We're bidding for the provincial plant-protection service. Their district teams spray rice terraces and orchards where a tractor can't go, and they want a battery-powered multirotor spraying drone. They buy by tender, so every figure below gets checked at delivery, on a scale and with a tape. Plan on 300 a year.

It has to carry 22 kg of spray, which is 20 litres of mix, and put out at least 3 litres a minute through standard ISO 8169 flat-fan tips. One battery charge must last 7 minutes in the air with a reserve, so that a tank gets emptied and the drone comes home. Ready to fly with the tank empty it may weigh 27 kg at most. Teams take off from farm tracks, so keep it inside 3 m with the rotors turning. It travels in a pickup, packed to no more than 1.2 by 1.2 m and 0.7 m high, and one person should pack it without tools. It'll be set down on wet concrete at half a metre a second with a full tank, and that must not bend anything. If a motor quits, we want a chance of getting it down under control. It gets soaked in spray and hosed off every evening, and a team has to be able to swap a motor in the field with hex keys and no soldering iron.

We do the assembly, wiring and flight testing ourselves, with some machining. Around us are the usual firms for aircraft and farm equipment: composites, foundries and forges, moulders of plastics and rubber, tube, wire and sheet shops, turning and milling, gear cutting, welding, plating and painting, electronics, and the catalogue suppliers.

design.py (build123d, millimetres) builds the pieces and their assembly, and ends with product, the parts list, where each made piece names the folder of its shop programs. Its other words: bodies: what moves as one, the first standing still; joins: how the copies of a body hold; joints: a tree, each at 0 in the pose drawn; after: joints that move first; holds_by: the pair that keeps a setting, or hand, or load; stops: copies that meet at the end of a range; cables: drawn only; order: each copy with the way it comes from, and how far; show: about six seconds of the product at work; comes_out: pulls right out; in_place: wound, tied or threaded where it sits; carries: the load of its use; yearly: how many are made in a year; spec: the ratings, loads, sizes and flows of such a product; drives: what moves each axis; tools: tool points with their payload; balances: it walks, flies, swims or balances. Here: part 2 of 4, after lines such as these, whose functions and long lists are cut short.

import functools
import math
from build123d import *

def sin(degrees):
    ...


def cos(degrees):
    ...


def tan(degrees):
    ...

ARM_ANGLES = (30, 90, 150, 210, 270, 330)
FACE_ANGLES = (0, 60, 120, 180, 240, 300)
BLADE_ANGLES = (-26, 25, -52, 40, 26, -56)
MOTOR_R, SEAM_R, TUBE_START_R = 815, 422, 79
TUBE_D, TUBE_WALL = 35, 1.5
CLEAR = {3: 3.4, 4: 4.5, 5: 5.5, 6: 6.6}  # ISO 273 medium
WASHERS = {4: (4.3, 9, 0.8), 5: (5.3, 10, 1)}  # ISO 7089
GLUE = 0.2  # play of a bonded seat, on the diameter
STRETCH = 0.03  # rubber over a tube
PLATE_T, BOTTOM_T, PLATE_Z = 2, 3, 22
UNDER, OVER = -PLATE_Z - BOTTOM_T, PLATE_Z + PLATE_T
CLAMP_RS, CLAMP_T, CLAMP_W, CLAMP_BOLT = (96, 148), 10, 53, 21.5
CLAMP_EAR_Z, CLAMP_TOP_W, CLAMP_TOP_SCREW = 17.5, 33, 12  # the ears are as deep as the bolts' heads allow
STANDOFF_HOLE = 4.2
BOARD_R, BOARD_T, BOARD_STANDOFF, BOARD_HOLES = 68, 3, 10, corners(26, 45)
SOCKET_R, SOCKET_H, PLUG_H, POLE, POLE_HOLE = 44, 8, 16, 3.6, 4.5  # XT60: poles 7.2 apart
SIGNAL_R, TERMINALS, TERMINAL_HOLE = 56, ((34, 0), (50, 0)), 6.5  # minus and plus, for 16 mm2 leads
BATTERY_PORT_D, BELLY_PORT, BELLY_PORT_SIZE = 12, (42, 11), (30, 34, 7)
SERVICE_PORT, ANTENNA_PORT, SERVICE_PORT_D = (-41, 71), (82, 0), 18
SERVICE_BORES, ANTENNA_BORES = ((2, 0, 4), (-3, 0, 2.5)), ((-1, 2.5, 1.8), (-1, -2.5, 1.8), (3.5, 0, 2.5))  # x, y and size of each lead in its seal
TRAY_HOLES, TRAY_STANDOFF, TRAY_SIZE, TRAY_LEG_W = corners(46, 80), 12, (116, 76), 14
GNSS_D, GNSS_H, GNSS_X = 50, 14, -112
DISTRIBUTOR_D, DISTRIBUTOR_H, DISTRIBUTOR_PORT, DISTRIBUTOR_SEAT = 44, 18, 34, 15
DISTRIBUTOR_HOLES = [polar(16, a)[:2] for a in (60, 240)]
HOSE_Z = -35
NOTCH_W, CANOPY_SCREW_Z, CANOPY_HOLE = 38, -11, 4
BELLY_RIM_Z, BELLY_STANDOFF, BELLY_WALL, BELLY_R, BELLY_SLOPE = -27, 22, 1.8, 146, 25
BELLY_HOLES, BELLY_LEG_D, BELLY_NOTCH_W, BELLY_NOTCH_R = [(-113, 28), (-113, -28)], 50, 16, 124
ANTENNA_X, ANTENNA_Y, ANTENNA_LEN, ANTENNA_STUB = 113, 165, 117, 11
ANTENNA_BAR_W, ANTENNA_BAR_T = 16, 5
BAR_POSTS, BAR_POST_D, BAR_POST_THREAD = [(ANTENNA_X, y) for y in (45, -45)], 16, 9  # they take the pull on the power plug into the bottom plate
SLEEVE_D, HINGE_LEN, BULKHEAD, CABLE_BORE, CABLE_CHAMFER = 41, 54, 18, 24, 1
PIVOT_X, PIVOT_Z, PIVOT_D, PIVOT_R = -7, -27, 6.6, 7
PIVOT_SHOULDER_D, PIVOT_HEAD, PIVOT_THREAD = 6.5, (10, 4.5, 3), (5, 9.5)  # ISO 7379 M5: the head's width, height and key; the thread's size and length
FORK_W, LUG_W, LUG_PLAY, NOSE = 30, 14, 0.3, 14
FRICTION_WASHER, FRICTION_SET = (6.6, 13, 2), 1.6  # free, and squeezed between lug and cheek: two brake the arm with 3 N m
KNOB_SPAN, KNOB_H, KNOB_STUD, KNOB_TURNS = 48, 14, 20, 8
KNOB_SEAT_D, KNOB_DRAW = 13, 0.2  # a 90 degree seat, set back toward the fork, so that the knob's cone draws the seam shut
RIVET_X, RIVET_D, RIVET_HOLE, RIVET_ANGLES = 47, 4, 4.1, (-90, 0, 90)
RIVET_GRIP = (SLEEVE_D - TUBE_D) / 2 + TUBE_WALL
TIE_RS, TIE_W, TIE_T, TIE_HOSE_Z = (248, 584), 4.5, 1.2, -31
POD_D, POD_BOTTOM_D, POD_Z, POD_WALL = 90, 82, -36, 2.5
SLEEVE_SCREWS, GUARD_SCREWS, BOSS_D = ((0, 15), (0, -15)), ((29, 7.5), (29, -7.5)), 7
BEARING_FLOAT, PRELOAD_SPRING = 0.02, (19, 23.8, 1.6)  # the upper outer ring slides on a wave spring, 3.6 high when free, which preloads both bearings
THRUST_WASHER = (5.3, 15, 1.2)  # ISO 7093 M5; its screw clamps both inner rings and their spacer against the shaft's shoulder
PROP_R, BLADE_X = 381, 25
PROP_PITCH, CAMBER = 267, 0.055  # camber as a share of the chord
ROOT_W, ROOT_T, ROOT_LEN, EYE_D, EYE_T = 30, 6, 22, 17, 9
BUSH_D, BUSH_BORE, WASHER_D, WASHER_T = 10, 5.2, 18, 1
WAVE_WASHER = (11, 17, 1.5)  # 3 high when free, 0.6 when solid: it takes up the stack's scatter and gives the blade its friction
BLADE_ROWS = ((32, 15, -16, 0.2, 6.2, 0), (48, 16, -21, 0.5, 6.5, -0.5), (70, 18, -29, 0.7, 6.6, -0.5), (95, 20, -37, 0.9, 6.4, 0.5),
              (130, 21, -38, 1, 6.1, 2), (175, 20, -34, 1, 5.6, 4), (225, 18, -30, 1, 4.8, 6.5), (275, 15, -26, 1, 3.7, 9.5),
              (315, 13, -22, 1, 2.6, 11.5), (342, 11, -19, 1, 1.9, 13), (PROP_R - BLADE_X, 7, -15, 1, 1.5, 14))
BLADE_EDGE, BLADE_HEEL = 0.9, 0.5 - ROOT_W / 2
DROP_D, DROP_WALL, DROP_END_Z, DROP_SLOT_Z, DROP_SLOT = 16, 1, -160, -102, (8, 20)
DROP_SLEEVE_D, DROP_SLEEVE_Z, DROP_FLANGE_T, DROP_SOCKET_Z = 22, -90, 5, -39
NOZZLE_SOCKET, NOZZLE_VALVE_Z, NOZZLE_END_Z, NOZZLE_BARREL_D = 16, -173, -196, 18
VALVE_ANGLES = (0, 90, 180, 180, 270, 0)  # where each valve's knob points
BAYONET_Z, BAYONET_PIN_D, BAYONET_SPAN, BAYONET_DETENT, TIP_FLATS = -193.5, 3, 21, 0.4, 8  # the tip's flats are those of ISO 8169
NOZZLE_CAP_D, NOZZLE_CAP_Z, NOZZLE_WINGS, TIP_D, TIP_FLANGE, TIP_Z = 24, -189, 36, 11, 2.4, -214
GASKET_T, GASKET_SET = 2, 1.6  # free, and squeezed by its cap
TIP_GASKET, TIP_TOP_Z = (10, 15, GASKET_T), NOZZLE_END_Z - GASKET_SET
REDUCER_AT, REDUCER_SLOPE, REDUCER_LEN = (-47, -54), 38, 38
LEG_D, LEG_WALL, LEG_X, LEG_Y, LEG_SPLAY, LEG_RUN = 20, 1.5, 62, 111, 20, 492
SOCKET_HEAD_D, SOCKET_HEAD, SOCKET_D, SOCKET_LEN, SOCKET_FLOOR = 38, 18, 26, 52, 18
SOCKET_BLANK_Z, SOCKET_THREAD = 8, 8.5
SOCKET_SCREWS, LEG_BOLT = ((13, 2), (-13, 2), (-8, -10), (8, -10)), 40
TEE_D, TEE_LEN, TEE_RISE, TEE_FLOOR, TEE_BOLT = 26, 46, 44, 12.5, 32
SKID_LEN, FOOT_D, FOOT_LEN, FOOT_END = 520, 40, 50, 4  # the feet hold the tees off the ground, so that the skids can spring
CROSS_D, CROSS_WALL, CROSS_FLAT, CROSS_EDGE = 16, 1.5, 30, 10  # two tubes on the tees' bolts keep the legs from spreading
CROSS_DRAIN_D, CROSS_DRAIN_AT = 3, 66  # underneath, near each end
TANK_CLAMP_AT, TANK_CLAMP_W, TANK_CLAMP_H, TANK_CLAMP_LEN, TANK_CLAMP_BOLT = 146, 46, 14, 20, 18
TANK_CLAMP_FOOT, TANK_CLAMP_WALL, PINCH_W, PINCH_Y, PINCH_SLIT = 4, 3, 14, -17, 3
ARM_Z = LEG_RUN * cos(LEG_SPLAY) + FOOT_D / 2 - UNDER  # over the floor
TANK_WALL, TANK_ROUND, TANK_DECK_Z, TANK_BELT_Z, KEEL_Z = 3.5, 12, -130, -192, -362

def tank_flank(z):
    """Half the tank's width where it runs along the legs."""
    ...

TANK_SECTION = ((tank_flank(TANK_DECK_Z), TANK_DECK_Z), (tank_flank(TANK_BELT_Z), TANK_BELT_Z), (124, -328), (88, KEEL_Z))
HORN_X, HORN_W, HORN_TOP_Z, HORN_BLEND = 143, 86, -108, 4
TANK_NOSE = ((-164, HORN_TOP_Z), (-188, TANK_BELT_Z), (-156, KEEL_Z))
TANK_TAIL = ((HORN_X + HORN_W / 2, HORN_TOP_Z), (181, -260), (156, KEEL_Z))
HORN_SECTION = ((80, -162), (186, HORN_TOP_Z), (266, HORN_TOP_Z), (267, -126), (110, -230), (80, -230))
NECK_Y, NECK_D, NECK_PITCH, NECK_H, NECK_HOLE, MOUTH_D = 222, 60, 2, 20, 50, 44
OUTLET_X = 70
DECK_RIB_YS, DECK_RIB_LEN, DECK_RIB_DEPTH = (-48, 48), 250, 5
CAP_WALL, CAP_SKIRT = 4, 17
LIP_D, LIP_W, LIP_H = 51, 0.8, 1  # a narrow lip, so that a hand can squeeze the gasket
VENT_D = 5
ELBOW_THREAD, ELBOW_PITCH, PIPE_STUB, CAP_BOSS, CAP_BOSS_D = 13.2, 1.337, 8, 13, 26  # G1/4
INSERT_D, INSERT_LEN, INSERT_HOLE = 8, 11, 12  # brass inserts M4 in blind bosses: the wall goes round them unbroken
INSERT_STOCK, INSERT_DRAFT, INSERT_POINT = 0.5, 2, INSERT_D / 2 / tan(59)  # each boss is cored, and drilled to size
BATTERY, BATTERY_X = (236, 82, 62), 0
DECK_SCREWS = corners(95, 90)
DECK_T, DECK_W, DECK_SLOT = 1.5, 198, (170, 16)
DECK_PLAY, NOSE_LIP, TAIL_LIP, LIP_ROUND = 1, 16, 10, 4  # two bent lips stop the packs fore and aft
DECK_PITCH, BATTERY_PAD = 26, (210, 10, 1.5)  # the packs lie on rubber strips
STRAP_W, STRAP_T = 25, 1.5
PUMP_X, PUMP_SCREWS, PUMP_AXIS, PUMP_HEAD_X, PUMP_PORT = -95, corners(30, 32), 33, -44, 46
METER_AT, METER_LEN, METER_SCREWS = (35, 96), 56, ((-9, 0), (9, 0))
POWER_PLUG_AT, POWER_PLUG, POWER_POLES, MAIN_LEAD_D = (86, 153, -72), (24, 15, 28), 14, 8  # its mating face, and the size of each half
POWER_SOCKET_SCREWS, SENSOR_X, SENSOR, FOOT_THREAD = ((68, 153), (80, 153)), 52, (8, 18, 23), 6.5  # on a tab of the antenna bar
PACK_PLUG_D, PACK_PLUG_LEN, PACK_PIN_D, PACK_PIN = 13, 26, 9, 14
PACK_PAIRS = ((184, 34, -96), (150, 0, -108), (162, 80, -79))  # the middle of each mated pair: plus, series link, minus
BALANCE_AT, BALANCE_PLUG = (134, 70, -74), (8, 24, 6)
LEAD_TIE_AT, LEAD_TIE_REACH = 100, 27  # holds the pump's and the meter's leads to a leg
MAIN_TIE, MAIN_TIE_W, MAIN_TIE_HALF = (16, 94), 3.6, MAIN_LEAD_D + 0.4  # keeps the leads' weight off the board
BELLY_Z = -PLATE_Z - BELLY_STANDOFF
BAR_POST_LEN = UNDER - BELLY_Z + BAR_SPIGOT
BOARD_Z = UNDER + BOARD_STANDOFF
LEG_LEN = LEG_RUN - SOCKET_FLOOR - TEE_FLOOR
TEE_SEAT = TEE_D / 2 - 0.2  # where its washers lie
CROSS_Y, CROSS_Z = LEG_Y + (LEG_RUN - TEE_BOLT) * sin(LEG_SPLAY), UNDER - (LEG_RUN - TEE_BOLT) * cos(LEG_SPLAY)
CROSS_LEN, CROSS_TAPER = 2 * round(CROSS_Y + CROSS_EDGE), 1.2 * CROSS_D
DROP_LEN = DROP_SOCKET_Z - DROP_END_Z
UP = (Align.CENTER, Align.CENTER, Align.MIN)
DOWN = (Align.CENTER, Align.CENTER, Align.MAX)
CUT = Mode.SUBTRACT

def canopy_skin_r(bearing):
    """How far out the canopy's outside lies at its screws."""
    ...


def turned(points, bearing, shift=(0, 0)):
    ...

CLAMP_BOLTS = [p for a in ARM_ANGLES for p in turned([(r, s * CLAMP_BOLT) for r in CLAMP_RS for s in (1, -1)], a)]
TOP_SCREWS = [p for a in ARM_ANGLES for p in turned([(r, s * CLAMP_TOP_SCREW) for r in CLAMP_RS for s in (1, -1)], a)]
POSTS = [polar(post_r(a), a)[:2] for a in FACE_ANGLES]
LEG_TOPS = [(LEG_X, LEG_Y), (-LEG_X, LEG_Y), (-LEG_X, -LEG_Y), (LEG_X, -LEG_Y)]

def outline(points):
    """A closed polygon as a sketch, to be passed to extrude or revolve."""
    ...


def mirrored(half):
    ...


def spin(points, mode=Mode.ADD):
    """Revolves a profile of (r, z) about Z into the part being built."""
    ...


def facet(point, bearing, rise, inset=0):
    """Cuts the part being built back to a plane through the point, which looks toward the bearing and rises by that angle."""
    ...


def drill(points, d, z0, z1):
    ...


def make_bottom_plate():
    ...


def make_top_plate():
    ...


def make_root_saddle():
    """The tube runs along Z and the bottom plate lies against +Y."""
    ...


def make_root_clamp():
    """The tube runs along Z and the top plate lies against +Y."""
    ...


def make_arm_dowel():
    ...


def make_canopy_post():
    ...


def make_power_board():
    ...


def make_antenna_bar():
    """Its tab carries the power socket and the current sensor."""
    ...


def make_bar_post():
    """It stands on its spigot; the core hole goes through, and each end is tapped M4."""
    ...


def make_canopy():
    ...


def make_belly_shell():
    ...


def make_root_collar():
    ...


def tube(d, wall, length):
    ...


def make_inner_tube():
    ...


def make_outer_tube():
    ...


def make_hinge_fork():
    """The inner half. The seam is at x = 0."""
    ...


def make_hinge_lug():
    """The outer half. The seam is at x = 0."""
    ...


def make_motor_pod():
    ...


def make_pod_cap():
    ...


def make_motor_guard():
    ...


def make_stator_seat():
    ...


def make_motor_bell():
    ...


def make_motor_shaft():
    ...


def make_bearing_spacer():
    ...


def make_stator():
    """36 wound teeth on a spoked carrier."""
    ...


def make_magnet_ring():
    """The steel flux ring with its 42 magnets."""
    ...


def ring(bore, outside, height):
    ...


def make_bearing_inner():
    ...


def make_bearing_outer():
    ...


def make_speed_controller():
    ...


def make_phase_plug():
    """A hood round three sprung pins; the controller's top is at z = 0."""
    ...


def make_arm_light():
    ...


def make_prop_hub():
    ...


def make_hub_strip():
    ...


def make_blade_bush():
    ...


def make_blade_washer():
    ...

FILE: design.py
def blade_points(row, hand):
    """A section's upper face, lower face and middle line, each from the leading to the trailing edge. hand: 1 turns counter-clockwise."""
    x, lead, trail, share, thick, rise = row
    slope = share * PROP_PITCH / (2 * math.pi * (x + BLADE_X))
    upper, lower, middle = [], [], []
    for t in (0, 0.06, 0.18, 0.35, 0.55, 0.78, 1):
        y = lead + (trail - lead) * t
        z = rise + y * slope + share * 4 * CAMBER * (lead - trail) * t * (1 - t)
        half = BLADE_EDGE / 2 + (thick - BLADE_EDGE) / 2 * 2.6 * math.sqrt(t) * (1 - t)
        inset = 0.3 * ((t == 1) - (t == 0))
        upper.append(Vector(x, hand * (y + inset), z + half))
        lower.append(Vector(x, hand * (y + inset), z - half))
        middle.append(Vector(x, hand * y, z))
    return upper, lower, middle


def root_points(x, hand):
    shares = (0, 0.06, 0.18, 0.35, 0.55, 0.78, 1)
    return [[Vector(x, hand * (ROOT_W / 2 - inset) * (1 - 2 * t), z) for t in shares] for z, inset in ((ROOT_T / 2, 0.3), (-ROOT_T / 2, 0.3), (0, 0))]


def chordwise(points):
    return Edge.make_spline(points, parameters=[0, 0.1, 0.23, 0.39, 0.57, 0.78, 1])


def blade_section(upper, lower, middle):
    return Wire([chordwise(upper), Edge.make_line(upper[-1], middle[-1]), Edge.make_line(middle[-1], lower[-1]),
                 chordwise(lower).reversed(), Edge.make_line(lower[0], middle[0]), Edge.make_line(middle[0], upper[0])])


def blade_stations(hand):
    return [root_points(ROOT_LEN, hand)] + [blade_points(row, hand) for row in BLADE_ROWS]


def make_blade_ccw():
    r, half = ROOT_W / 2, ROOT_T / 2
    with BuildPart() as piece:
        revolve(Plane.YZ * outline([(0, -half), (r - 0.3, -half), (r, 0), (r - 0.3, half), (0, half)]), Axis.Z, 180)
        extrude(Plane.YZ * outline([(0.3 - r, -half), (r - 0.3, -half), (r, 0), (r - 0.3, half), (0.3 - r, half), (-r, 0)]), ROOT_LEN)
        add(Solid.make_loft([blade_section(*station) for station in blade_stations(1)]))
        with Locations(Pos(0, 0, half), Rot(180, 0, 0) * Pos(0, 0, half)):  # a collar on each face stiffens the eye
            Cone(EYE_D / 2, EYE_D / 2 - 0.2, EYE_T / 2 - half, align=UP)
        drill([(0, 0)], BUSH_D + 0.2, -EYE_T / 2, EYE_T / 2)
        facet((BLADE_HEEL, 0, 0), 180, 0)  # a flat for the gate
    return piece.part


def make_blade_cw():
    other_hand = make_blade_ccw()
    with BuildPart() as piece:
        mirror(other_hand, Plane.XZ)
    return piece.part


# ================================================================ drop nozzle

def make_drop_sleeve():
    bore, r = (DROP_D + GLUE) / 2, DROP_SLEEVE_D / 2
    with BuildPart() as sleeve:
        with BuildSketch(Plane.XY.offset(POD_Z)):
            SlotCenterToCenter(2 * SLEEVE_SCREWS[0][1], 13, rotation=90)
            Circle(r + 1.5)
        extrude(amount=-DROP_FLANGE_T, taper=1)
        spin([(0, POD_Z - 1), (r + 0.3, POD_Z - 1), (r - 0.6, DROP_SLEEVE_Z), (0, DROP_SLEEVE_Z)])
        spin([(0, DROP_SOCKET_Z), (bore, DROP_SOCKET_Z), (bore + 0.45, DROP_SLEEVE_Z), (0, DROP_SLEEVE_Z)], CUT)
        drill(SLEEVE_SCREWS, CLEAR[3], POD_Z - DROP_FLANGE_T, POD_Z)
    return sleeve.part


def make_drop_tube():
    """Along X from its upper end."""
    with BuildPart() as piece:
        tube(DROP_D, DROP_WALL, DROP_LEN)
        with BuildSketch():  # the hose comes in here
            with Locations((DROP_SOCKET_Z - DROP_SLOT_Z, 0)):
                SlotOverall(DROP_SLOT[1], DROP_SLOT[0])
        extrude(amount=DROP_D, mode=CUT)
    return piece.part


NOZZLE_LUG, NOZZLE_SCREW = 10, (0, -13.5, DROP_END_Z + NOZZLE_SOCKET / 2)


def make_nozzle_body():
    """A slit socket for the drop tube, a barb for the hose, two bayonet pins, and the knob of the anti-drip valve, whose inside is not drawn"""
    top, barrel, (_, y, z) = DROP_END_Z + NOZZLE_SOCKET, NOZZLE_BARREL_D / 2, NOZZLE_SCREW
    with BuildPart() as body:
        spin([(0, top), (10.5, top), (10.5, DROP_END_Z - 3), (8, DROP_END_Z - 5), (8, NOZZLE_END_Z + 10), (barrel, NOZZLE_END_Z + 9), (barrel, NOZZLE_END_Z), (0, NOZZLE_END_Z)])
        with Locations((0, 0, BAYONET_Z)):
            Cylinder(BAYONET_PIN_D / 2, BAYONET_SPAN, rotation=(90, 0, 0))
        with Locations((0, y + 1.5, z)):
            Box(NOZZLE_LUG, 11, 10)
        with Locations((0, y + 1.5, DROP_END_Z + 2)):
            Box(1.5, 12, NOZZLE_SOCKET, align=UP, mode=CUT)
        with Locations(NOZZLE_SCREW):
            Cylinder(CLEAR[3] / 2, NOZZLE_LUG, rotation=(0, 90, 0), mode=CUT)
        spin([(2, DROP_END_Z), (DROP_D / 2, DROP_END_Z), (DROP_D / 2, top), (0, top), (0, top - 4), (1.8, top - 4), (2.3, top - 8), (2, top - 8)], CUT)
        knob = outline([(0, 0), (0, 8), (16, 8), (16, 11), (18, 12), (30, 12), (32, 10), (32, 7), (37, 6), (38, 0)])
        revolve(Pos(0, 0, NOZZLE_VALVE_Z) * knob, Axis((0, 0, NOZZLE_VALVE_Z), (1, 0, 0)))
        drill([(0, 0)], 2.6, NOZZLE_END_Z, top)
    return body.part


NOZZLE_CAP_END = TIP_TOP_Z - TIP_FLANGE - 8


def tip_section(play=0):
    with BuildSketch() as section:
        Circle(TIP_D / 2 + play)
        Rectangle(TIP_FLATS + 2 * play, 2 * TIP_D, mode=Mode.INTERSECT)
    return section.sketch


def nozzle_cap(slot_angle):
    """A quarter-turn cap, whose slot sets the tip. The gasket presses its two notches on the body's pins."""
    r, floor, bore = NOZZLE_CAP_D / 2, TIP_TOP_Z - TIP_FLANGE, NOZZLE_BARREL_D / 2 + 0.15
    pin, reach, slot = BAYONET_PIN_D / 2, BAYONET_SPAN / 2 + 0.3, Rot(0, 0, slot_angle) * tip_section(0.1)
    roof = BAYONET_Z + pin - BAYONET_DETENT
    sole = roof - BAYONET_PIN_D - 0.2
    with BuildPart() as cap:
        spin([(0, NOZZLE_CAP_Z), (r, NOZZLE_CAP_Z), (r - 0.4, floor - 2), (TIP_D / 2 + 2, NOZZLE_CAP_END), (0, NOZZLE_CAP_END)])
        half = [(NOZZLE_WINGS / 2, NOZZLE_CAP_Z), (NOZZLE_WINGS / 2, NOZZLE_CAP_Z - 2), (NOZZLE_WINGS / 2 - 1.5, NOZZLE_CAP_Z - 9), (r - 2, floor - 3)]
        for a in (0, 90):
            extrude(Plane.YZ.rotated((0, 0, a)) * outline(mirrored(half)), 1.5, both=True)
        drill([(0, 0)], 2 * bore, NOZZLE_END_Z - 0.6, NOZZLE_CAP_Z)
        drill([(0, 0)], TIP_GASKET[1] + 0.3, floor, NOZZLE_CAP_Z)
        extrude(Pos(0, 0, NOZZLE_CAP_END) * slot, floor - NOZZLE_CAP_END, mode=CUT)
        for a in (90, 270):
            revolve(Plane.XZ.rotated((0, 0, a)) * outline([(pin, sole), (reach, sole), (reach, roof), (pin, roof)]), Axis.Z, 90, mode=CUT)
        with Locations((0, 0, sole)):
            Box(2 * reach, BAYONET_PIN_D + 0.2, NOZZLE_CAP_Z - sole, align=UP, mode=CUT)
            Box(BAYONET_PIN_D + 0.1, 2 * reach, BAYONET_Z - sole - 0.05, align=UP, mode=CUT)
        with Locations((0, 0, BAYONET_Z - 0.05)):
            Cylinder(pin + 0.05, 2 * reach, rotation=(90, 0, 0), mode=CUT)
    return cap.part


def make_nozzle_cap():
    return nozzle_cap(0)


def make_side_nozzle_cap():
    return nozzle_cap(90)


def make_spray_tip():
    """Its fan spreads along Y, across the line of flight."""
    r, floor, stub = TIP_D / 2, TIP_TOP_Z - TIP_FLANGE, tip_section()
    with BuildPart() as tip:
        extrude(Pos(0, 0, TIP_Z) * stub, floor - TIP_Z)
        spin([(0, floor), (r + 1, floor), (r + 1, TIP_Z + 4.5), (r - 2, TIP_Z), (0, TIP_Z)], Mode.INTERSECT)
        spin([(0, TIP_TOP_Z), (7.5, TIP_TOP_Z), (7.5, floor), (0, floor)])
        spin([(0, TIP_TOP_Z), (2, TIP_TOP_Z), (2, TIP_Z + 4), (0.4, TIP_Z + 2), (0.4, TIP_Z), (0, TIP_Z)], CUT)
        extrude(Plane.XZ * outline([(-0.8, TIP_Z), (0.8, TIP_Z), (0, TIP_Z + 1.6)]), r, both=True, mode=CUT)
    return tip.part


def make_hose_reducer():
    h = REDUCER_LEN / 2
    with BuildPart() as reducer:
        spin([(4, -h), (7, -h), (7, 2 - h), (5.5, 2 - h), (5.5, 4 - h), (7.2, 4 - h), (7.2, -3), (5.5, 0), (6.2, 3), (6.2, h - 4), (4.6, h - 4), (4.6, h - 2), (6, h - 2), (6, h),
              (3, h), (3, 3), (2, 3), (2, -3), (4, -3)])
    return reducer.part


def spacer_tie(tube_d, reach, loop_d):
    """A tie round a tube along X, drawn through a spacer and round what hangs below."""
    with BuildPart() as tie:
        with BuildSketch(Plane.YZ):
            Circle(tube_d / 2 + TIE_T)
            Rectangle(5, reach, align=(Align.CENTER, Align.MAX))
            Circle(tube_d / 2, mode=CUT)
            with Locations((0, -reach)):
                Circle(loop_d / 2 + TIE_T)
                Circle(loop_d / 2, mode=CUT)
        extrude(amount=TIE_W / 2, both=True)
    return tie.part


def make_hose_tie():
    return spacer_tie(TUBE_D, -TIE_HOSE_Z, 8.4)


def make_lead_tie():
    return spacer_tie(LEG_D, LEAD_TIE_REACH, 7.4)


def make_battery_lead_tie():
    """Through two holes in the belly, whose inside is at z = 0, and round both leads."""
    depth = BELLY_WALL + MAIN_LEAD_D + 0.4
    with BuildPart() as tie:
        with BuildSketch(Plane.XZ):
            with Locations((0, -depth / 2)):
                RectangleRounded(2 * (MAIN_TIE_HALF + TIE_T), depth + 2 * TIE_T, 0.6 + TIE_T)
                RectangleRounded(2 * MAIN_TIE_HALF, depth, 0.6, mode=CUT)
        extrude(amount=MAIN_TIE_W / 2, both=True)
    return tie.part


# ================================================================ landing gear

SOCKET_FACE = Plane((0, 0, 0), (1, 0, 0), (0, sin(LEG_SPLAY), cos(LEG_SPLAY)))


def socket_profiles():
    """From the mouth up: the outside and the bore."""
    head, r, bore = SOCKET_HEAD_D / 2, SOCKET_D / 2, (LEG_D + 0.2) / 2
    return ([(r - 0.5, -SOCKET_LEN), (r, 0.5 - SOCKET_LEN), (r, -SOCKET_HEAD - 2), (head, 2 - SOCKET_HEAD), (head, SOCKET_BLANK_Z)],
            [(bore + 0.5, -SOCKET_LEN), (bore, 0.5 - SOCKET_LEN), (bore, -SOCKET_FLOOR)])


def make_leg_socket():
    """The leg runs down Z; the top face is slanted to lie against the plate."""
    outside, bore = socket_profiles()
    with BuildPart() as socket:
        spin([*outside, (0, SOCKET_BLANK_Z), (0, -SOCKET_FLOOR), *bore[::-1]])
        split(bisect_by=SOCKET_FACE, keep=Keep.BOTTOM)
        with BuildSketch(SOCKET_FACE):
            with Locations(*SOCKET_SCREWS):
                Circle(2)
        extrude(amount=-SOCKET_THREAD, mode=CUT)
        with Locations((0, 0, -LEG_BOLT)):
            Cylinder(CLEAR[4] / 2, SOCKET_D + 2, rotation=(0, 90, 0), mode=CUT)
    return socket.part


LEG_HOLES = (LEG_BOLT - SOCKET_FLOOR, LEG_LEN + TEE_FLOOR - TEE_BOLT)


def make_leg():
    """Along X from its upper end."""
    with BuildPart() as leg:
        tube(LEG_D, LEG_WALL, LEG_LEN)
        drill([(x, 0) for x in LEG_HOLES], CLEAR[4], -LEG_D, LEG_D)
    return leg.part


def make_skid():
    with BuildPart() as skid:
        tube(LEG_D, LEG_WALL, SKID_LEN)
    return skid.part


def make_cross_tube():
    """Along X; both ends are pressed flat square to Z, and the drains look toward -Y."""
    r, bore, width = CROSS_D / 2, CROSS_D / 2 - CROSS_WALL, math.pi * (CROSS_D - CROSS_WALL) / 2 + CROSS_WALL
    round_len = CROSS_LEN / 2 - CROSS_FLAT - CROSS_TAPER
    full, shut = Plane.YZ.offset(round_len), Plane.YZ.offset(round_len + CROSS_TAPER)
    with BuildPart() as piece:
        with BuildSketch(full):
            Circle(r)
        with BuildSketch(shut) as flat:
            Rectangle(width, 2 * CROSS_WALL)
        loft()
        with BuildSketch(full):
            Circle(bore)
        with BuildSketch(shut):
            Ellipse(width / 2 - CROSS_WALL, 0.2)
        loft(mode=CUT)
        extrude(flat.sketch, CROSS_FLAT)
        tube(CROSS_D, CROSS_WALL, round_len)
        drill([(CROSS_Y, 0)], CLEAR[4], -r, r)
        with Locations(Location((CROSS_LEN / 2 - CROSS_DRAIN_AT, 0, 0), (90, 0, 0))):
            Cylinder(CROSS_DRAIN_D / 2, CROSS_D, align=UP, mode=CUT)
        mirror(about=Plane.YZ)
    return piece.part


def tee_moulding():
    r, bore = TEE_D / 2, (LEG_D + GLUE) / 2
    with BuildPart() as tee:
        revolve(outline([(-TEE_LEN / 2, 0), (-TEE_LEN / 2, bore + 0.2), (0.3 - TEE_LEN / 2, r + 0.4), (TEE_LEN / 2 - 0.3, r + 0.4), (TEE_LEN / 2, bore + 0.2), (TEE_LEN / 2, 0)]), Axis.X)
        spin([(0, 3), (r + 0.1, 3), (r - 0.4, TEE_RISE), (0, TEE_RISE)])
        with BuildPart(mode=CUT):  # the leg stands on the crown of its floor
            spin([(0, 0), (bore - 0.1, 0), (bore + 0.3, TEE_RISE), (0, TEE_RISE)])
            Cylinder(TEE_FLOOR, TEE_LEN, rotation=(0, 90, 0), mode=CUT)
        revolve(outline([(-TEE_LEN / 2, 0), (-TEE_LEN / 2, bore + 0.2), (0, bore), (TEE_LEN / 2, bore + 0.2), (TEE_LEN / 2, 0)]), Axis.X, mode=CUT)
    return tee.part


def make_skid_tee():
    moulding = tee_moulding()
    with BuildPart() as tee:
        add(moulding)
        with Locations((0, 0, TEE_BOLT)):
            Cylinder(CLEAR[4] / 2, TEE_D + 2, rotation=(0, 90, 0), mode=CUT)
    return tee.part


def make_skid_foot():
    r, bore = FOOT_D / 2, LEG_D / 2 * (1 - STRETCH)
    with BuildPart() as foot:
        spin([(0, -FOOT_END), (r - 3, -FOOT_END), (r - 0.5, -1), (r, FOOT_LEN - FOOT_END), (bore, FOOT_LEN - FOOT_END), (bore, 0), (0, 0)])
    return foot.part


def tank_clamp_section():
    """A collar on the leg, with its foot toward +Y."""
    with BuildSketch() as section:
        Circle(LEG_D / 2 + TANK_CLAMP_WALL)
        with Locations((0, TANK_CLAMP_H - TANK_CLAMP_FOOT / 2)):
            RectangleRounded(TANK_CLAMP_W, TANK_CLAMP_FOOT, 1)
        with Locations((0, TANK_CLAMP_H / 2)):
            Rectangle(LEG_D, TANK_CLAMP_H)
        with Locations((0, PINCH_Y + 4)):
            RectangleRounded(PINCH_W, 17, 1.5)
        Circle(LEG_D / 2, mode=CUT)
        Rectangle(PINCH_SLIT, 2 * LEG_D, align=(Align.CENTER, Align.MAX), mode=CUT)
    return section.sketch


def make_tank_clamp():
    section = tank_clamp_section()
    with BuildPart() as clamp:
        extrude(section, TANK_CLAMP_LEN / 2, both=True)
        with Locations(*[Location((s * TANK_CLAMP_BOLT, 0, 0), (-90, 0, 0)) for s in (1, -1)]):
            Cylinder(CLEAR[4] / 2, TANK_CLAMP_H, align=UP, mode=CUT)
        with Locations(Location((0, PINCH_Y, 0), (0, 90, 0))):
            Cylinder(2, PINCH_W, mode=CUT)
            Cylinder(CLEAR[4] / 2, PINCH_W, align=UP, mode=CUT)
    return clamp.part


# ================================================================ tank

def leg_frame(k):
    """Origin where the leg's axis meets the plate's underside; Z up the leg, Y outward."""
    x, y = LEG_TOPS[k]
    return Pos(x, y, UNDER) * Rot(0, 0, 0 if y > 0 else 180) * Rot(LEG_SPLAY, 0, 0)


# each insert, with Z pointing out of the tank
FLANK_NUTS = [leg_frame(k) * Pos(s * TANK_CLAMP_BOLT, -TANK_CLAMP_H, -TANK_CLAMP_AT) * Rot(-90, 0, 0) for k in range(4) for s in (1, -1)]
DECK_NUTS = [Pos(x, y, TANK_DECK_Z) for x, y in DECK_SCREWS]
KEEL_NUTS = [Pos(PUMP_X + x, y, KEEL_Z) * Rot(180, 0, 0) for x, y in PUMP_SCREWS]
TANK_NUTS = FLANK_NUTS + DECK_NUTS + KEEL_NUTS
# the root of each neck, with Z pointing out
NECKS = [Pos(HORN_X, -NECK_Y, HORN_TOP_Z), Pos(HORN_X, NECK_Y, HORN_TOP_Z), Pos(OUTLET_X, 0, KEEL_Z) * Rot(180, 0, 0)]


def shrunk(points):
    with BuildSketch() as sketch:
        add(outline(points))
        offset(amount=-TANK_ROUND, kind=Kind.INTERSECTION)
    return sketch.sketch

@functools.cache
def tank_cores():
    """The main body and one horn, each less its edge radius."""
    section = shrunk(mirrored(TANK_SECTION))
    side, horn_section = shrunk([*TANK_NOSE, *TANK_TAIL[::-1]]), shrunk(HORN_SECTION)
    with BuildPart() as main:
        extrude(Plane.YZ * section, 250, both=True)
        extrude(Plane.XZ * side, 250, both=True, mode=Mode.INTERSECT)
    with BuildPart() as horn:
        extrude(Plane.YZ.offset(HORN_X) * horn_section, HORN_W, both=True)
        extrude(Plane.XZ * side, 300, both=True, mode=Mode.INTERSECT)
        facet((HORN_X - HORN_W / 2, 0, HORN_TOP_Z), 180, 2, TANK_ROUND)
    return main.part, horn.part


def insert_pocket(less, draft=0):
    """An insert's hole with the drill's point, so much smaller all round at its bottom."""
    r, tip = INSERT_D / 2 - less, less / sin(59) - INSERT_HOLE - INSERT_POINT
    with BuildPart() as pocket:
        spin([(0, 0), (r + INSERT_HOLE * tan(draft), 0), (r, tip + r / tan(59)), (0, tip)])
        if less < 0:
            fillet(pocket.edges().filter_by(GeomType.CIRCLE).sort_by(Axis.Z)[0], -less)
    return pocket.part


@functools.cache
def tank_body(wall):
    main, horn = (offset(core, TANK_ROUND - wall) for core in tank_cores())
    rib_r, rib_z, pocket = 3 * DECK_RIB_DEPTH + wall, TANK_DECK_Z + 2 * DECK_RIB_DEPTH, insert_pocket(INSERT_STOCK - wall, INSERT_DRAFT)
    with BuildPart() as body:
        add(main)
        add([horn, mirror(horn, Plane.XZ, mode=Mode.PRIVATE)])
        fillet(body.edges(Select.NEW), HORN_BLEND + wall)
        for y in DECK_RIB_YS:
            with BuildSketch(Plane.XY.offset(rib_z)):
                with Locations((0, y)):
                    SlotOverall(DECK_RIB_LEN + 2 * wall, 2 * rib_r)
                split(bisect_by=Plane.XZ.offset(-y), keep=Keep.BOTTOM)
            revolve(axis=Axis((0, y, rib_z), (1, 0, 0)), mode=CUT)
        with Locations(*TANK_NUTS):
            add(pocket, mode=CUT)
    return body.part


def make_tank():
    outside, inside, drilled = tank_body(0), tank_body(TANK_WALL), insert_pocket(0)
    with BuildPart() as tank:
        add(outside)
        add(inside, mode=CUT)
        with Locations(*NECKS):
            Hole(NECK_HOLE / 2, TANK_WALL + 1)
        with Locations(*TANK_NUTS):
            add(drilled, mode=CUT)
    return tank.part


def neck_lip():
    """From the bore over the sealing lip to the thread's lead-in."""
    r, lip, low = NECK_D / 2, LIP_D / 2, NECK_H - LIP_H
    return [(MOUTH_D / 2, low), (lip - LIP_W / 2 - LIP_H, low), (lip - LIP_W / 2, NECK_H), (lip + LIP_W / 2, NECK_H), (lip + LIP_W / 2 + LIP_H, low), (r - 1.3, low), (r, low - 1.3)]


def make_tank_neck():
    spigot = NECK_HOLE / 2 - 0.05
    with BuildPart() as neck:
        spin([*neck_lip(), (NECK_D / 2, 0), (spigot, 0), (spigot, 0.5 - TANK_WALL), (spigot - 0.5, -TANK_WALL), (MOUTH_D / 2, -TANK_WALL)])
    return neck.part


def screw_cap():
    """The gasket's seat is at z = 0, and the skirt hangs below it; its knurl is not drawn"""
    r = NECK_D / 2 + CAP_WALL
    with BuildPart() as cap:
        spin([(0, CAP_WALL), (r - 1.5, CAP_WALL), (r, CAP_WALL - 1.5), (r, 0.5 - CAP_SKIRT), (r - 0.5, -CAP_SKIRT), (0, -CAP_SKIRT)])
        drill([(0, 0)], NECK_D, -CAP_SKIRT, 0)
    return cap.part


def make_filler_cap():
    plain = screw_cap()
    with BuildPart() as cap:
        add(plain)
        drill([(0, 0)], VENT_D, 0, CAP_WALL)
    return cap.part


def make_outlet_cap():
    plain = screw_cap()
    with BuildPart() as cap:
        add(plain)
        Cylinder(CAP_BOSS_D / 2, CAP_WALL + CAP_BOSS, align=UP)
        drill([(0, 0)], ELBOW_THREAD, 0, CAP_WALL + CAP_BOSS)
    return cap.part


def make_cap_gasket():
    return ring(MOUTH_D, NECK_D - 0.5, GASKET_T)


def make_vent_valve():
    """Lets air into the tank, and no liquid out."""
    r = VENT_D / 2
    with BuildPart() as valve:
        spin([(1, -6), (1.5, -6), (r + 0.6, -0.6), (r + 0.6, 0), (r, 0), (r, CAP_WALL), (r + 1.5, CAP_WALL), (r + 1.2, CAP_WALL + 1), (1, CAP_WALL + 1)])
    return valve.part


def make_strainer():
    """A cage that is screwed into the outlet cap from inside; the mesh over its four windows is not drawn"""
    r = ELBOW_THREAD / 2
    with BuildPart() as strainer:
        spin([(4.5, PIPE_STUB), (r, PIPE_STUB), (r, 0), (14, 0), (14, -2), (12, -2), (11, -30), (0, -30), (0, -29), (10, -29), (11, -2), (4.5, -2)])
        with Locations(*[Location((0, 0, -15), (0, 0, a)) for a in (0, 90)]):
            Box(30, 12, 24, mode=CUT)
    return strainer.part


ELBOW_RISE, ELBOW_REACH = 16, 26


def make_outlet_elbow():
    with BuildPart() as elbow:
        Cylinder(ELBOW_THREAD / 2, PIPE_STUB, align=DOWN)
        with BuildSketch():
            RegularPolygon(9.5, 6, major_radius=False)
        extrude(amount=5)
        Cylinder(7.5, ELBOW_RISE + 7, align=UP)
        with Locations(Location((0, 0, ELBOW_RISE), (90, 0, 0))):
            Cylinder(10, ELBOW_REACH, align=UP)
            Cylinder(4.5, ELBOW_REACH, align=UP, mode=CUT)
            with Locations((0, 0, 10)):
                Cylinder(6, ELBOW_REACH, align=UP, mode=CUT)
        drill([(0, 0)], 9, -PIPE_STUB, ELBOW_RISE + 4)
    return elbow.part


DECK_FLAT = BATTERY[0] + 2 * DECK_PLAY - 2 * DECK_T  # between the bends, whose inside radius is one thickness


def deck_openings():
    with BuildSketch() as openings:
        with GridLocations(0, DECK_PITCH, 1, 6):
            SlotOverall(*DECK_SLOT)
        with Locations(*DECK_SCREWS):
            Circle(CLEAR[4] / 2)
    return openings.sketch


def make_battery_plate():
    inner, openings = DECK_FLAT / 2 + DECK_T, deck_openings()
    outer = inner + DECK_T
    with BuildPart() as plate:
        with BuildSketch(Plane.XZ) as section:
            add(outline([(-outer, NOSE_LIP), (-outer, 0), (outer, 0), (outer, TAIL_LIP), (inner, TAIL_LIP), (inner, DECK_T), (-inner, DECK_T), (-inner, NOSE_LIP)]))
            fillet(section.vertices().filter_by_position(Axis.Y, DECK_T, DECK_T), DECK_T)
            fillet([v for v in section.vertices() if v.Y < 0.01], 2 * DECK_T)
        extrude(amount=DECK_W / 2, both=True)
        fillet([edge for edge in plate.edges().filter_by(Axis.X) if edge.center().Z > TAIL_LIP - 0.01], LIP_ROUND)
        extrude(openings, DECK_T, mode=CUT)
    return plate.part


BATTERY_Z = TANK_DECK_Z + DECK_T + BATTERY_PAD[2]


def make_battery_pad():
    with BuildPart() as pad:
        Box(*BATTERY_PAD, align=DOWN)
    return pad.part


def make_battery():
    with BuildPart() as pack:
        Box(*BATTERY, align=UP)
        fillet(pack.edges(), 3)
    return pack.part


def make_battery_strap():
    """Round both packs and the tank, with its buckle."""
    top = BATTERY_Z + BATTERY[2]
    half = [(BATTERY[1] - 1.5, top), (BATTERY[1] + 0.3, top - 2), *TANK_SECTION]
    loop = outline(mirrored(half))
    with BuildPart() as strap:
        with BuildSketch(Plane.YZ) as band:
            add(loop)
            fillet([v for v in band.vertices() if v.Y < TANK_DECK_Z + 1], TANK_ROUND - 1)
            inside = band.sketch_local
            offset(amount=STRAP_T)
            add(inside, mode=CUT)
        extrude(amount=STRAP_W / 2, both=True)
        with Locations(Pos(0, tank_flank(-150), -150) * Rot(LEG_SPLAY, 0, 0)):
            Box(STRAP_W + 8, 5, 18, align=(Align.CENTER, Align.MIN, Align.CENTER))
    return strap.part


def make_pump_plate():
    with BuildPart() as plate:
        with BuildSketch() as sketch:
            Rectangle(2 * PUMP_SCREWS[0][0] + 16, 2 * PUMP_SCREWS[0][1] + 16)
            with Locations((METER_AT[0] - 2, 0)):
                Rectangle(36, METER_AT[1] + 10, align=(Align.CENTER, Align.MIN))
            fillet(sketch.vertices(), 4)
        extrude(amount=-PLATE_T)
        drill(PUMP_SCREWS, CLEAR[4], -PLATE_T, 0)
        drill(turned(METER_SCREWS, 0, METER_AT), CLEAR[3], -PLATE_T, 0)
    return plate.part


PUMP_FOOT, PUMP_MOTOR_X, PUSH_FIT_D = 3, 30, 19


def make_pump():
    """Foot, head with its two push-fit ports, crank case and stator; it hangs under z = 0."""
    with BuildPart() as pump:
        with BuildSketch():
            RectangleRounded(2 * PUMP_SCREWS[0][0] + 12, 2 * PUMP_SCREWS[0][1] + 12, 6)
        extrude(amount=-PUMP_FOOT)
        drill(PUMP_SCREWS, CLEAR[4], -PUMP_FOOT, 0)
        with BuildSketch(Plane.YZ.offset(PUMP_HEAD_X - 14)):
            with Locations((0, -PUMP_AXIS + 2)):
                RectangleRounded(52, 58, 9)
        extrude(amount=53)
        revolve(Pos(0, 0, -PUMP_AXIS) * outline([(-6, 0), (-6, 25), (PUMP_MOTOR_X, 25), (PUMP_MOTOR_X, 20), (PUMP_MOTOR_X + 20, 20), (PUMP_MOTOR_X + 20, 0)]), Axis((0, 0, -PUMP_AXIS), (1, 0, 0)))
        with Locations((PUMP_HEAD_X, 0, -PUMP_AXIS)):
            Cylinder(PUSH_FIT_D / 2, 2 * PUMP_PORT, rotation=(90, 0, 0))
            Cylinder(4, 2 * PUMP_PORT, rotation=(90, 0, 0), mode=CUT)
    return pump.part


def make_pump_rotor():
    with BuildPart() as bell:
        spin([(20.1, 0.1), (25, 0.1), (25, 21), (22, 24), (0, 24), (0, 20.1), (20.1, 20.1)])
    return bell.part


def make_flow_meter():
    with BuildPart() as meter:
        Box(32, 30, 22, align=DOWN)
        fillet(meter.edges().filter_by(Axis.Z), 8)
        with Locations((0, 0, -PUMP_AXIS)):
            Box(26, 22, 24)
            Cylinder(PUSH_FIT_D / 2, METER_LEN, rotation=(0, 90, 0))
            Cylinder(4, METER_LEN, rotation=(0, 90, 0), mode=CUT)
        drill(METER_SCREWS, 3, -9, 0)
    return meter.part


def make_distributor():
    """One 12 mm inlet toward the nose, six 8 mm outlets; it hangs under z = 0."""
    z = HOSE_Z - UNDER
    with BuildPart() as block:
        Cylinder(DISTRIBUTOR_D / 2, DISTRIBUTOR_H, align=DOWN)
        for a, d in [(a, 8) for a in ARM_ANGLES] + [(180, 12)]:
            with Locations(Rot(0, 0, a) * Location((0, 0, z), (0, 90, 0))):
                Cylinder(d / 2 + 2, DISTRIBUTOR_PORT, align=UP)
        for a, d in [(a, 8) for a in ARM_ANGLES] + [(180, 12)]:
            with Locations(Rot(0, 0, a) * Location((0, 0, z), (0, 90, 0))):
                Cylinder(d / 2 - 1.5, DISTRIBUTOR_PORT, align=UP, mode=CUT)
        drill([(0, 0)], 14, z - 5, z + 5)
        drill(DISTRIBUTOR_HOLES, CLEAR[3], -DISTRIBUTOR_H, 0)
        drill(DISTRIBUTOR_HOLES, 6.5, -DISTRIBUTOR_H, -DISTRIBUTOR_SEAT)
    return block.part


# ================================================================ small bought parts

def case(size, radius=3):
    with BuildPart() as box:
        Box(*size, align=UP)
        fillet(box.edges().filter_by(Axis.Z), radius)
        chamfer(box.edges().group_by(Axis.Z)[-1], 1)
    return box.part


def make_gnss():
    with BuildPart() as puck:
        spin([(0, 0), (GNSS_D / 2, 0), (GNSS_D / 2, GNSS_H - 5), (GNSS_D / 2 - 6, GNSS_H), (0, GNSS_H)])
    return puck.part


def make_antenna():
    with BuildPart() as whip:
        spin([(0, -ANTENNA_STUB), (3.15, -ANTENNA_STUB), (3.15, 0), (5, 0), (5, 22), (4, 24), (4.5, 28), (4.2, 50), (2.6, ANTENNA_LEN - 2), (1.5, ANTENNA_LEN), (0, ANTENNA_LEN)])
    return whip.part


def make_antenna_nut():
    return nut(6.3, 8, 2)


def make_arm_socket():
    with BuildPart() as socket:
        Box(8.2, 15.8, SOCKET_H, align=UP)
        chamfer(socket.edges().filter_by(Axis.Z).group_by(Axis.Y)[0], 2.4)
        with Locations((0, 0, SOCKET_H)):
            Box(6, 13, 7, align=UP)
    return socket.part


def make_arm_plug():
    with BuildPart() as plug:
        Box(8.2, 15.8, PLUG_H, align=UP)
        chamfer(plug.edges().filter_by(Axis.Z).group_by(Axis.Y)[0], 1)
        Box(5.98, 12.98, 7, align=UP, mode=CUT)
    return plug.part


BAR_Z = UNDER - BAR_POST_LEN - ANTENNA_BAR_T
POWER_TONGUE, SOCKET_FOOT_Z = (12, 10, 23), BAR_Z - POWER_PLUG_AT[2]
SOCKET_THREADS = [(x - POWER_PLUG_AT[0], 0) for x, y in POWER_SOCKET_SCREWS]
BEHIND, AHEAD = (Align.MAX, Align.CENTER, Align.CENTER), (Align.MIN, Align.CENTER, Align.CENTER)


def power_tongue(press=0):
    """Keyed by its two bevels."""
    with BuildPart() as tongue:
        Box(*[size - press for size in POWER_TONGUE], align=BEHIND)
        chamfer(tongue.edges().filter_by(Axis.X).group_by(Axis.Z)[0], 3)
    return tongue.part


def make_power_socket():
    """The mating face is at x = 0; it hangs by its foot."""
    room = power_tongue(0.02)
    with BuildPart() as socket:
        Box(*POWER_PLUG, align=BEHIND)
        chamfer(socket.edges().filter_by(Axis.X).group_by(Axis.Z)[0], 3)
        Box(*POWER_PLUG[:2], SOCKET_FOOT_Z, align=(Align.MAX, Align.CENTER, Align.MIN))
        add(room, mode=CUT)
        drill(SOCKET_THREADS, 3, SOCKET_FOOT_Z - FOOT_THREAD, SOCKET_FOOT_Z)
    return socket.part


def make_power_plug():
    length, width, height = POWER_PLUG
    tongue = power_tongue()
    with BuildPart() as plug:
        Box(*POWER_PLUG, align=AHEAD)
        chamfer(plug.edges().filter_by(Axis.X).group_by(Axis.Z)[0], 3)
        with Locations((length / 2, 0)), GridLocations(6, 0, 3, 1):
            Box(2, width + 1, height / 2)
        add(tongue)
    return plug.part


def make_current_sensor():
    """It hangs under z = 0, round the plus lead."""
    with BuildPart() as sensor:
        Box(*SENSOR, align=DOWN)
        fillet(sensor.edges().filter_by(Axis.X).group_by(Axis.Z)[0], 6)
        with Locations((0, 0, POWER_POLES / 2 - SOCKET_FOOT_Z)):
            Cylinder(MAIN_LEAD_D / 2 + 0.75, SENSOR[0], rotation=(0, 90, 0), mode=CUT)
        drill([(0, 0)], 3, -FOOT_THREAD, 0)
    return sensor.part


def make_pack_plug():
    r, pin = PACK_PLUG_D / 2, (PACK_PIN_D + 0.02) / 2
    with BuildPart() as plug:
        spin([(0, -PACK_PLUG_LEN), (r - 1, -PACK_PLUG_LEN), (r, 6 - PACK_PLUG_LEN), (r, 0), (pin, 0), (pin, PACK_PIN - 1), (pin - 0.5, PACK_PIN - 0.5), (0, PACK_PIN - 0.5)])
    return plug.part


def make_pack_socket():
    r, pin = PACK_PLUG_D / 2, PACK_PIN_D / 2
    with BuildPart() as socket:
        spin([(0, PACK_PLUG_LEN), (r - 1, PACK_PLUG_LEN), (r, PACK_PLUG_LEN - 6), (r, 0), (pin, 0), (pin, PACK_PIN), (0, PACK_PIN)])
    return socket.part


def make_balance_plug():
    with BuildPart() as plug:
        Box(*BALANCE_PLUG, align=AHEAD)
    return plug.part


def grommet(hole, bores):
    """A seal in the bottom plate; each of its bores grips one lead."""
    r, lip = hole / 2, 0.5
    with BuildPart() as piece:
        spin([(0, -1.5), (r + lip, -1.5), (r + lip, 0), (r, 0), (r, BOTTOM_T), (r + lip, BOTTOM_T), (r + lip, BOTTOM_T + 1.5), (0, BOTTOM_T + 1.5)])
        for x, y, d in bores:
            drill([(x, y)], d, -1.5, BOTTOM_T + 1.5)
    return piece.part


KNOB_CONE_Z = 3 - KNOB_SEAT_D / 2


def make_lock_knob():
    """Its cone is as wide as the seat at z = 0."""
    span, h = KNOB_SPAN / 2, KNOB_H
    with BuildPart() as knob:
        for a in (0, 120, 240):
            with BuildSketch(Plane.XZ.rotated((0, 0, a))) as wing:
                add(outline([(3, 3), (7, 3), (span - 3, 7), (span, h), (span - 7, h + 1), (3, h - 4)]))
                fillet([v for v in wing.vertices() if v.X > 10], 2.5)
            extrude(amount=3.5, both=True)
        spin([(0, -KNOB_STUD), (2.4, -KNOB_STUD), (3, 0.6 - KNOB_STUD), (3, KNOB_CONE_Z), (8, KNOB_CONE_Z + 5), (8, 4), (7.5, h - 3), (5, h - 2), (0, h - 2)])
    return knob.part


def screw(d, length, head, key):
    with BuildPart() as piece:
        tip = 0.12 * d
        spin([(0, -length), (d / 2 - tip, -length), (d / 2, tip - length), (d / 2, 0), *head, (0, head[-1][1])])
        with BuildSketch(Plane.XY.offset(head[-1][1])):
            RegularPolygon(key / 2, 6, major_radius=False)
        extrude(amount=-0.55 * head[-1][1], mode=CUT)
    return piece.part


def cap_screw(d, length):
    """ISO 4762"""
    r = {3: 5.5, 4: 7, 5: 8.5}[d] / 2
    return screw(d, length, [(r, 0), (r, 0.9 * d), (r - 0.09 * d, d)], {3: 2.5, 4: 3, 5: 4}[d])


def button_screw(d, length):
    """ISO 7380"""
    r, h = 0.95 * d, 0.55 * d
    return screw(d, length, [(r, 0), (r, 0.15 * h), (0.9 * r, 0.4 * h), (0.45 * r, h)], {3: 2, 4: 2.5, 5: 3}[d])


def make_pivot_bolt():
    """ISO 7379. Its shoulder is as long as the fork is wide: no thread bears, and the nut cannot pinch the cheeks."""
    (head_d, h, key), (d, length) = PIVOT_HEAD, PIVOT_THREAD
    blank = screw(d, FORK_W + length, [(head_d / 2, 0), (head_d / 2, h - 0.5), (head_d / 2 - 0.5, h)], key)
    with BuildPart() as bolt:
        add(blank)
        r = PIVOT_SHOULDER_D / 2
        spin([(0, -FORK_W), (r - 0.2, -FORK_W), (r, 0.2 - FORK_W), (r, 0), (0, 0)])
    return bolt.part


def nut(d, across, height, collar=0):
    with BuildPart() as piece:
        with BuildSketch():
            RegularPolygon(across / 2, 6, major_radius=False)
        extrude(amount=height)
        if collar:
            with Locations((0, 0, height)):
                Cone(0.47 * across, 0.4 * across, collar, align=UP)
        drill([(0, 0)], d, 0, height + collar)
    return piece.part


def standoff(length):
    return ring(3, STANDOFF_HOLE, length)


def make_clinch_nut():
    with BuildPart() as piece:
        spin([(1.5, -0.9), (STANDOFF_HOLE / 2, -0.9), (STANDOFF_HOLE / 2, 0), (3.15, 0), (3.15, 1.5), (1.5, 1.5)])
    return piece.part


def make_blind_rivet():
    r = RIVET_D / 2
    with BuildPart() as rivet:
        spin([(0.8, 1.4), (2.5, 1.1), (3.75, 0.3), (3.75, 0), (r, 0), (r, -RIVET_GRIP), (r + 0.8, -RIVET_GRIP - 0.3), (r + 0.8, -RIVET_GRIP - 1.4), (r, -RIVET_GRIP - 2.2), (0, -RIVET_GRIP - 2.2), (0, 0), (0.8, 0)])
    return rivet.part


def make_tank_insert():
    """Pressed in hot; its knurl, 0.4 wider than the hole, is not drawn"""
    r = INSERT_D / 2
    with BuildPart() as insert:
        spin([(2, 0), (r, 0), (r, 0.5 - INSERT_LEN), (r - 0.5, -INSERT_LEN), (2, -INSERT_LEN)])
    return insert.part


# ================================================================ places

SIX, FOUR = range(6), range(4)
BODY = Pos(0, 0, ARM_Z)
FLIP = Rot(180, 0, 0)
ARMS = [BODY * Rot(0, 0, a) for a in ARM_ANGLES]
HINGES = [arm * Pos(SEAM_R, 0, 0) for arm in ARMS]
PODS = [arm * Pos(MOTOR_R, 0, 0) for arm in ARMS]
ROTORS = [pod * Rot(0, 0, b - a) for pod, a, b in zip(PODS, ARM_ANGLES, BLADE_ANGLES)]
PIVOTS = [rotor * Rot(0, 0, turn) * Pos(BLADE_X, 0, 0) for rotor in ROTORS for turn in (0, 180)]
LEGS = [BODY * leg_frame(k) for k in FOUR]
LEG_ENDS = [1 if x * y > 0 else -1 for x, y in LEG_TOPS]  # along each leg's own X, the way to the nearer end of its skid
TANK_CLAMPS = [leg * Pos(0, 0, -TANK_CLAMP_AT) * Rot(0, 0, 180) for leg in LEGS]
SKIDS = [LEGS[k] * Pos(-LEG_X, 0, -LEG_RUN) for k in (0, 2)]
CAPS = [BODY * neck * Pos(0, 0, NECK_H + GASKET_SET) for neck in NECKS]
ELBOW = CAPS[2] * Pos(0, 0, CAP_WALL + CAP_BOSS)
PUMP = BODY * Pos(PUMP_X, 0, KEEL_Z - PLATE_T)
METER = PUMP * Pos(*METER_AT)
REDUCER = Pos(REDUCER_AT[0], 0, REDUCER_AT[1]) * Rot(0, 90 + REDUCER_SLOPE, 0)
RIVETS = [Rot(a, 0, 0) * Pos(0, 0, SLEEVE_D / 2) for a in RIVET_ANGLES]
NOZZLES = [pod * Rot(0, 0, valve - a) for pod, a, valve in zip(PODS, ARM_ANGLES, VALVE_ANGLES)]
CORNER_ARMS, SIDE_ARMS = (0, 2, 3, 5), (1, 4)
# each pack has a plug on plus and a socket on minus; Z points from plug to socket
PACK_JOINTS = [BODY * Pos(*place) * Rot(turn, 0, 0) for place, turn in zip(PACK_PAIRS, (-90, 90, 90))]


def spots(frames, points, z, turn=Location()):
    return [frame * Pos(x, y, z) * turn for frame in frames for x, y in points]


if __name__ == "__main__":
    bottom_plate, top_plate, root_saddle, root_clamp, canopy_post = make_bottom_plate(), make_top_plate(), make_root_saddle(), make_root_clamp(), make_canopy_post()
    inner_tube, outer_tube, hinge_fork, hinge_lug = make_inner_tube(), make_outer_tube(), make_hinge_fork(), make_hinge_lug()
    root_collar, lock_knob, blind_rivet, hose_tie = make_root_collar(), make_lock_knob(), make_blind_rivet(), make_hose_tie()
    motor_pod, pod_cap, motor_guard, arm_light, speed_controller = make_motor_pod(), make_pod_cap(), make_motor_guard(), make_arm_light(), make_speed_controller()
    stator_seat, stator, magnet_ring, motor_bell, motor_shaft = make_stator_seat(), make_stator(), make_magnet_ring(), make_motor_bell(), make_motor_shaft()
    bearing_inner, bearing_outer, thrust_washer, phase_plug = make_bearing_inner(), make_bearing_outer(), ring(*THRUST_WASHER), make_phase_plug()
    prop_hub, hub_strip, blade_bush, blade_washer, blade_ccw, blade_cw = make_prop_hub(), make_hub_strip(), make_blade_bush(), make_blade_washer(), make_blade_ccw(), make_blade_cw()
    drop_sleeve, drop_tube, nozzle_body, corner_cap, spray_tip, hose_reducer = make_drop_sleeve(), make_drop_tube(), make_nozzle_body(), make_nozzle_cap(), make_spray_tip(), make_hose_reducer()
    leg_socket, leg, skid, skid_tee, skid_foot, tank_clamp = make_leg_socket(), make_leg(), make_skid(), make_skid_tee(), make_skid_foot(), make_tank_clamp()
    tank_neck, filler_cap, cap_gasket, tank_insert, battery = make_tank_neck(), make_filler_cap(), make_cap_gasket(), make_tank_insert(), make_battery()
    arm_socket, arm_plug, antenna, antenna_nut = make_arm_socket(), make_arm_plug(), make_antenna(), make_antenna_nut()
    pack_plug, pack_socket, balance_plug, battery_grommet = make_pack_plug(), make_pack_socket(), make_balance_plug(), grommet(BATTERY_PORT_D, [(0, 0, MAIN_LEAD_D)])
    arm_dowel, friction_washer, preload_spring, side_cap = make_arm_dowel(), ring(*FRICTION_WASHER), ring(*PRELOAD_SPRING), make_side_nozzle_cap()
    board_standoff, belly_standoff, tray_standoff = standoff(BOARD_STANDOFF), standoff(BELLY_STANDOFF), standoff(TRAY_STANDOFF)
    bar_post, button_4x12, cross_tube, cap_4x40 = make_bar_post(), button_screw(4, 12), make_cross_tube(), cap_screw(4, 40)
    button_3x8, button_3x10, cap_3x16, cap_4x12, nut_3 = button_screw(3, 8), button_screw(3, 10), cap_screw(3, 16), cap_screw(4, 12), nut(3, 5.5, 2.4, 1.6)
    button_4x8, cap_3x10, cap_4x10, cap_4x16, cap_4x30, cap_4x35 = button_screw(4, 8), cap_screw(3, 10), cap_screw(4, 10), cap_screw(4, 16), cap_screw(4, 30), cap_screw(4, 35)
    button_5x10, button_5x22, pivot_bolt, nut_4, nut_5 = button_screw(5, 10), button_screw(5, 22), make_pivot_bolt(), nut(4, 7, 3.2, 1.8), nut(5, 8, 4.7, 1.5)
    washer_4, washer_5, wave_washer, bearing_spacer, clinch_nut = ring(*WASHERS[4]), ring(*WASHERS[5]), ring(*WAVE_WASHER), make_bearing_spacer(), make_clinch_nut()
    button_3x12, button_3x20, button_4x10, tip_gasket, vent_valve, battery_pad = button_screw(3, 12), button_screw(3, 20), button_screw(4, 10), ring(*TIP_GASKET), make_vent_valve(), make_battery_pad()
    cheeks = [hinge * Pos(PIVOT_X, 0, PIVOT_Z) * Rot(turn, 0, 0) * Pos(0, 0, FORK_W / 2) for hinge in HINGES for turn in (-90, 90)]
    leg_seats = [frame * Pos(0, 0, -LEG_BOLT) * Rot(0, turn, 0) * Pos(0, 0, SOCKET_D / 2) for frame in LEGS for turn in (90, -90)]
    tee_seats = [frame * Pos(0, 0, TEE_BOLT - LEG_RUN) * Rot(0, end * turn, 0) * Pos(0, 0, TEE_SEAT) for frame, end in zip(LEGS, LEG_ENDS) for turn in (90, -90)]
    cross_seats = [place * Pos(0, 0, WASHERS[4][2] + 2 * CROSS_WALL) for place in tee_seats[1::2]]

    assembly = Compound(children=[
        BODY * Pos(0, 0, UNDER) * bottom_plate,  # Bottom plate-1
        BODY * Pos(0, 0, PLATE_Z) * top_plate,  # Top plate-1
        *[arm * Pos(r, 0, 0) * Rot(180, 90, 0) * Rot(0, 0, 90) * root_saddle for arm in ARMS for r in CLAMP_RS],  # Root saddle
        *[arm * Pos(r, 0, 0) * Rot(0, 90, 0) * Rot(0, 0, 90) * root_clamp for arm in ARMS for r in CLAMP_RS],  # Root clamp
        *[place * button_4x10 for place in spots([BODY], CLAMP_BOLTS, UNDER, FLIP)],  # Saddle screw
        *[place * cap_4x30 for place in spots([BODY], CLAMP_BOLTS, CLAMP_EAR_Z)],  # Clamp bolt
        *[place * button_4x8 for place in spots([BODY], TOP_SCREWS, OVER)],  # Top screw
        *[arm * Pos(CLAMP_RS[0], 0, -PLATE_Z) * arm_dowel for arm in ARMS],  # Arm dowel
        *[BODY * Pos(x, y, 0) * Rot(0, 0, a) * canopy_post for (x, y), a in zip(POSTS, FACE_ANGLES)],  # Canopy post
        *[place * button_3x8 for place in spots([BODY], POSTS, OVER)],  # Post screw
        BODY * make_canopy(),  # Canopy-1
        *[BODY * Rot(0, 0, a) * Pos(canopy_skin_r(a) + 0.1, 0, CANOPY_SCREW_Z) * Rot(0, 90, 0) * button_3x8 for a in FACE_ANGLES],  # Canopy screw
        BODY * make_belly_shell(),  # Belly shell-1
        *[place * belly_standoff for place in spots([BODY], BELLY_HOLES, -PLATE_Z, FLIP)],  # Belly standoff
        *[place * button_3x8 for place in spots([BODY], BELLY_HOLES, BELLY_Z - BELLY_WALL, FLIP)],  # Belly screw
        *[place * bar_post for place in spots([BODY], BAR_POSTS, UNDER - BAR_POST_LEN)],  # Bar post
        *[place * button_4x10 for place in spots([BODY], BAR_POSTS, -PLATE_Z)],  # Bar post screw
        *[place * button_4x12 for place in spots([BODY], BAR_POSTS, BAR_Z, FLIP)],  # Bar screw
        BODY * Pos(ANTENNA_X, 0, BAR_Z) * make_antenna_bar(),  # Antenna bar-1
        *[BODY * Pos(ANTENNA_X, y, BAR_Z + ANTENNA_BAR_T) * antenna for y in (-ANTENNA_Y, ANTENNA_Y)],  # Antenna
        *[BODY * Pos(ANTENNA_X, y, BAR_Z) * FLIP * antenna_nut for y in (-ANTENNA_Y, ANTENNA_Y)],  # Antenna nut
        *[place * battery_grommet for place in spots([BODY], TERMINALS, UNDER)],  # Battery grommet
        BODY * Pos(*SERVICE_PORT, UNDER) * grommet(SERVICE_PORT_D, SERVICE_BORES),  # Service grommet-1
        BODY * Pos(*ANTENNA_PORT, UNDER) * grommet(SERVICE_PORT_D, ANTENNA_BORES),  # Antenna grommet-1
        BODY * Pos(0, 0, BOARD_Z) * make_power_board(),  # Power board-1
        *[place * board_standoff for place in spots([BODY], BOARD_HOLES, UNDER)],  # Board standoff
        *[place * button_3x8 for place in spots([BODY], BOARD_HOLES, BOARD_Z + BOARD_T)],  # Board screw
        *[arm * Pos(SOCKET_R, 0, BOARD_Z + BOARD_T) * arm_socket for arm in ARMS],  # Arm socket
        *[arm * Pos(SOCKET_R, 0, BOARD_Z + BOARD_T + SOCKET_H) * arm_plug for arm in ARMS],  # Arm plug
        BODY * Pos(*POWER_PLUG_AT) * make_power_plug(),  # Power plug-1
        BODY * Pos(*POWER_PLUG_AT) * make_power_socket(),  # Power socket-1
        BODY * Pos(SENSOR_X, POWER_PLUG_AT[1], BAR_Z) * make_current_sensor(),  # Current sensor-1
        *[place * button_3x10 for place in spots([BODY], (*POWER_SOCKET_SCREWS, (SENSOR_X, POWER_PLUG_AT[1])), BAR_Z + ANTENNA_BAR_T)],  # Tab screw
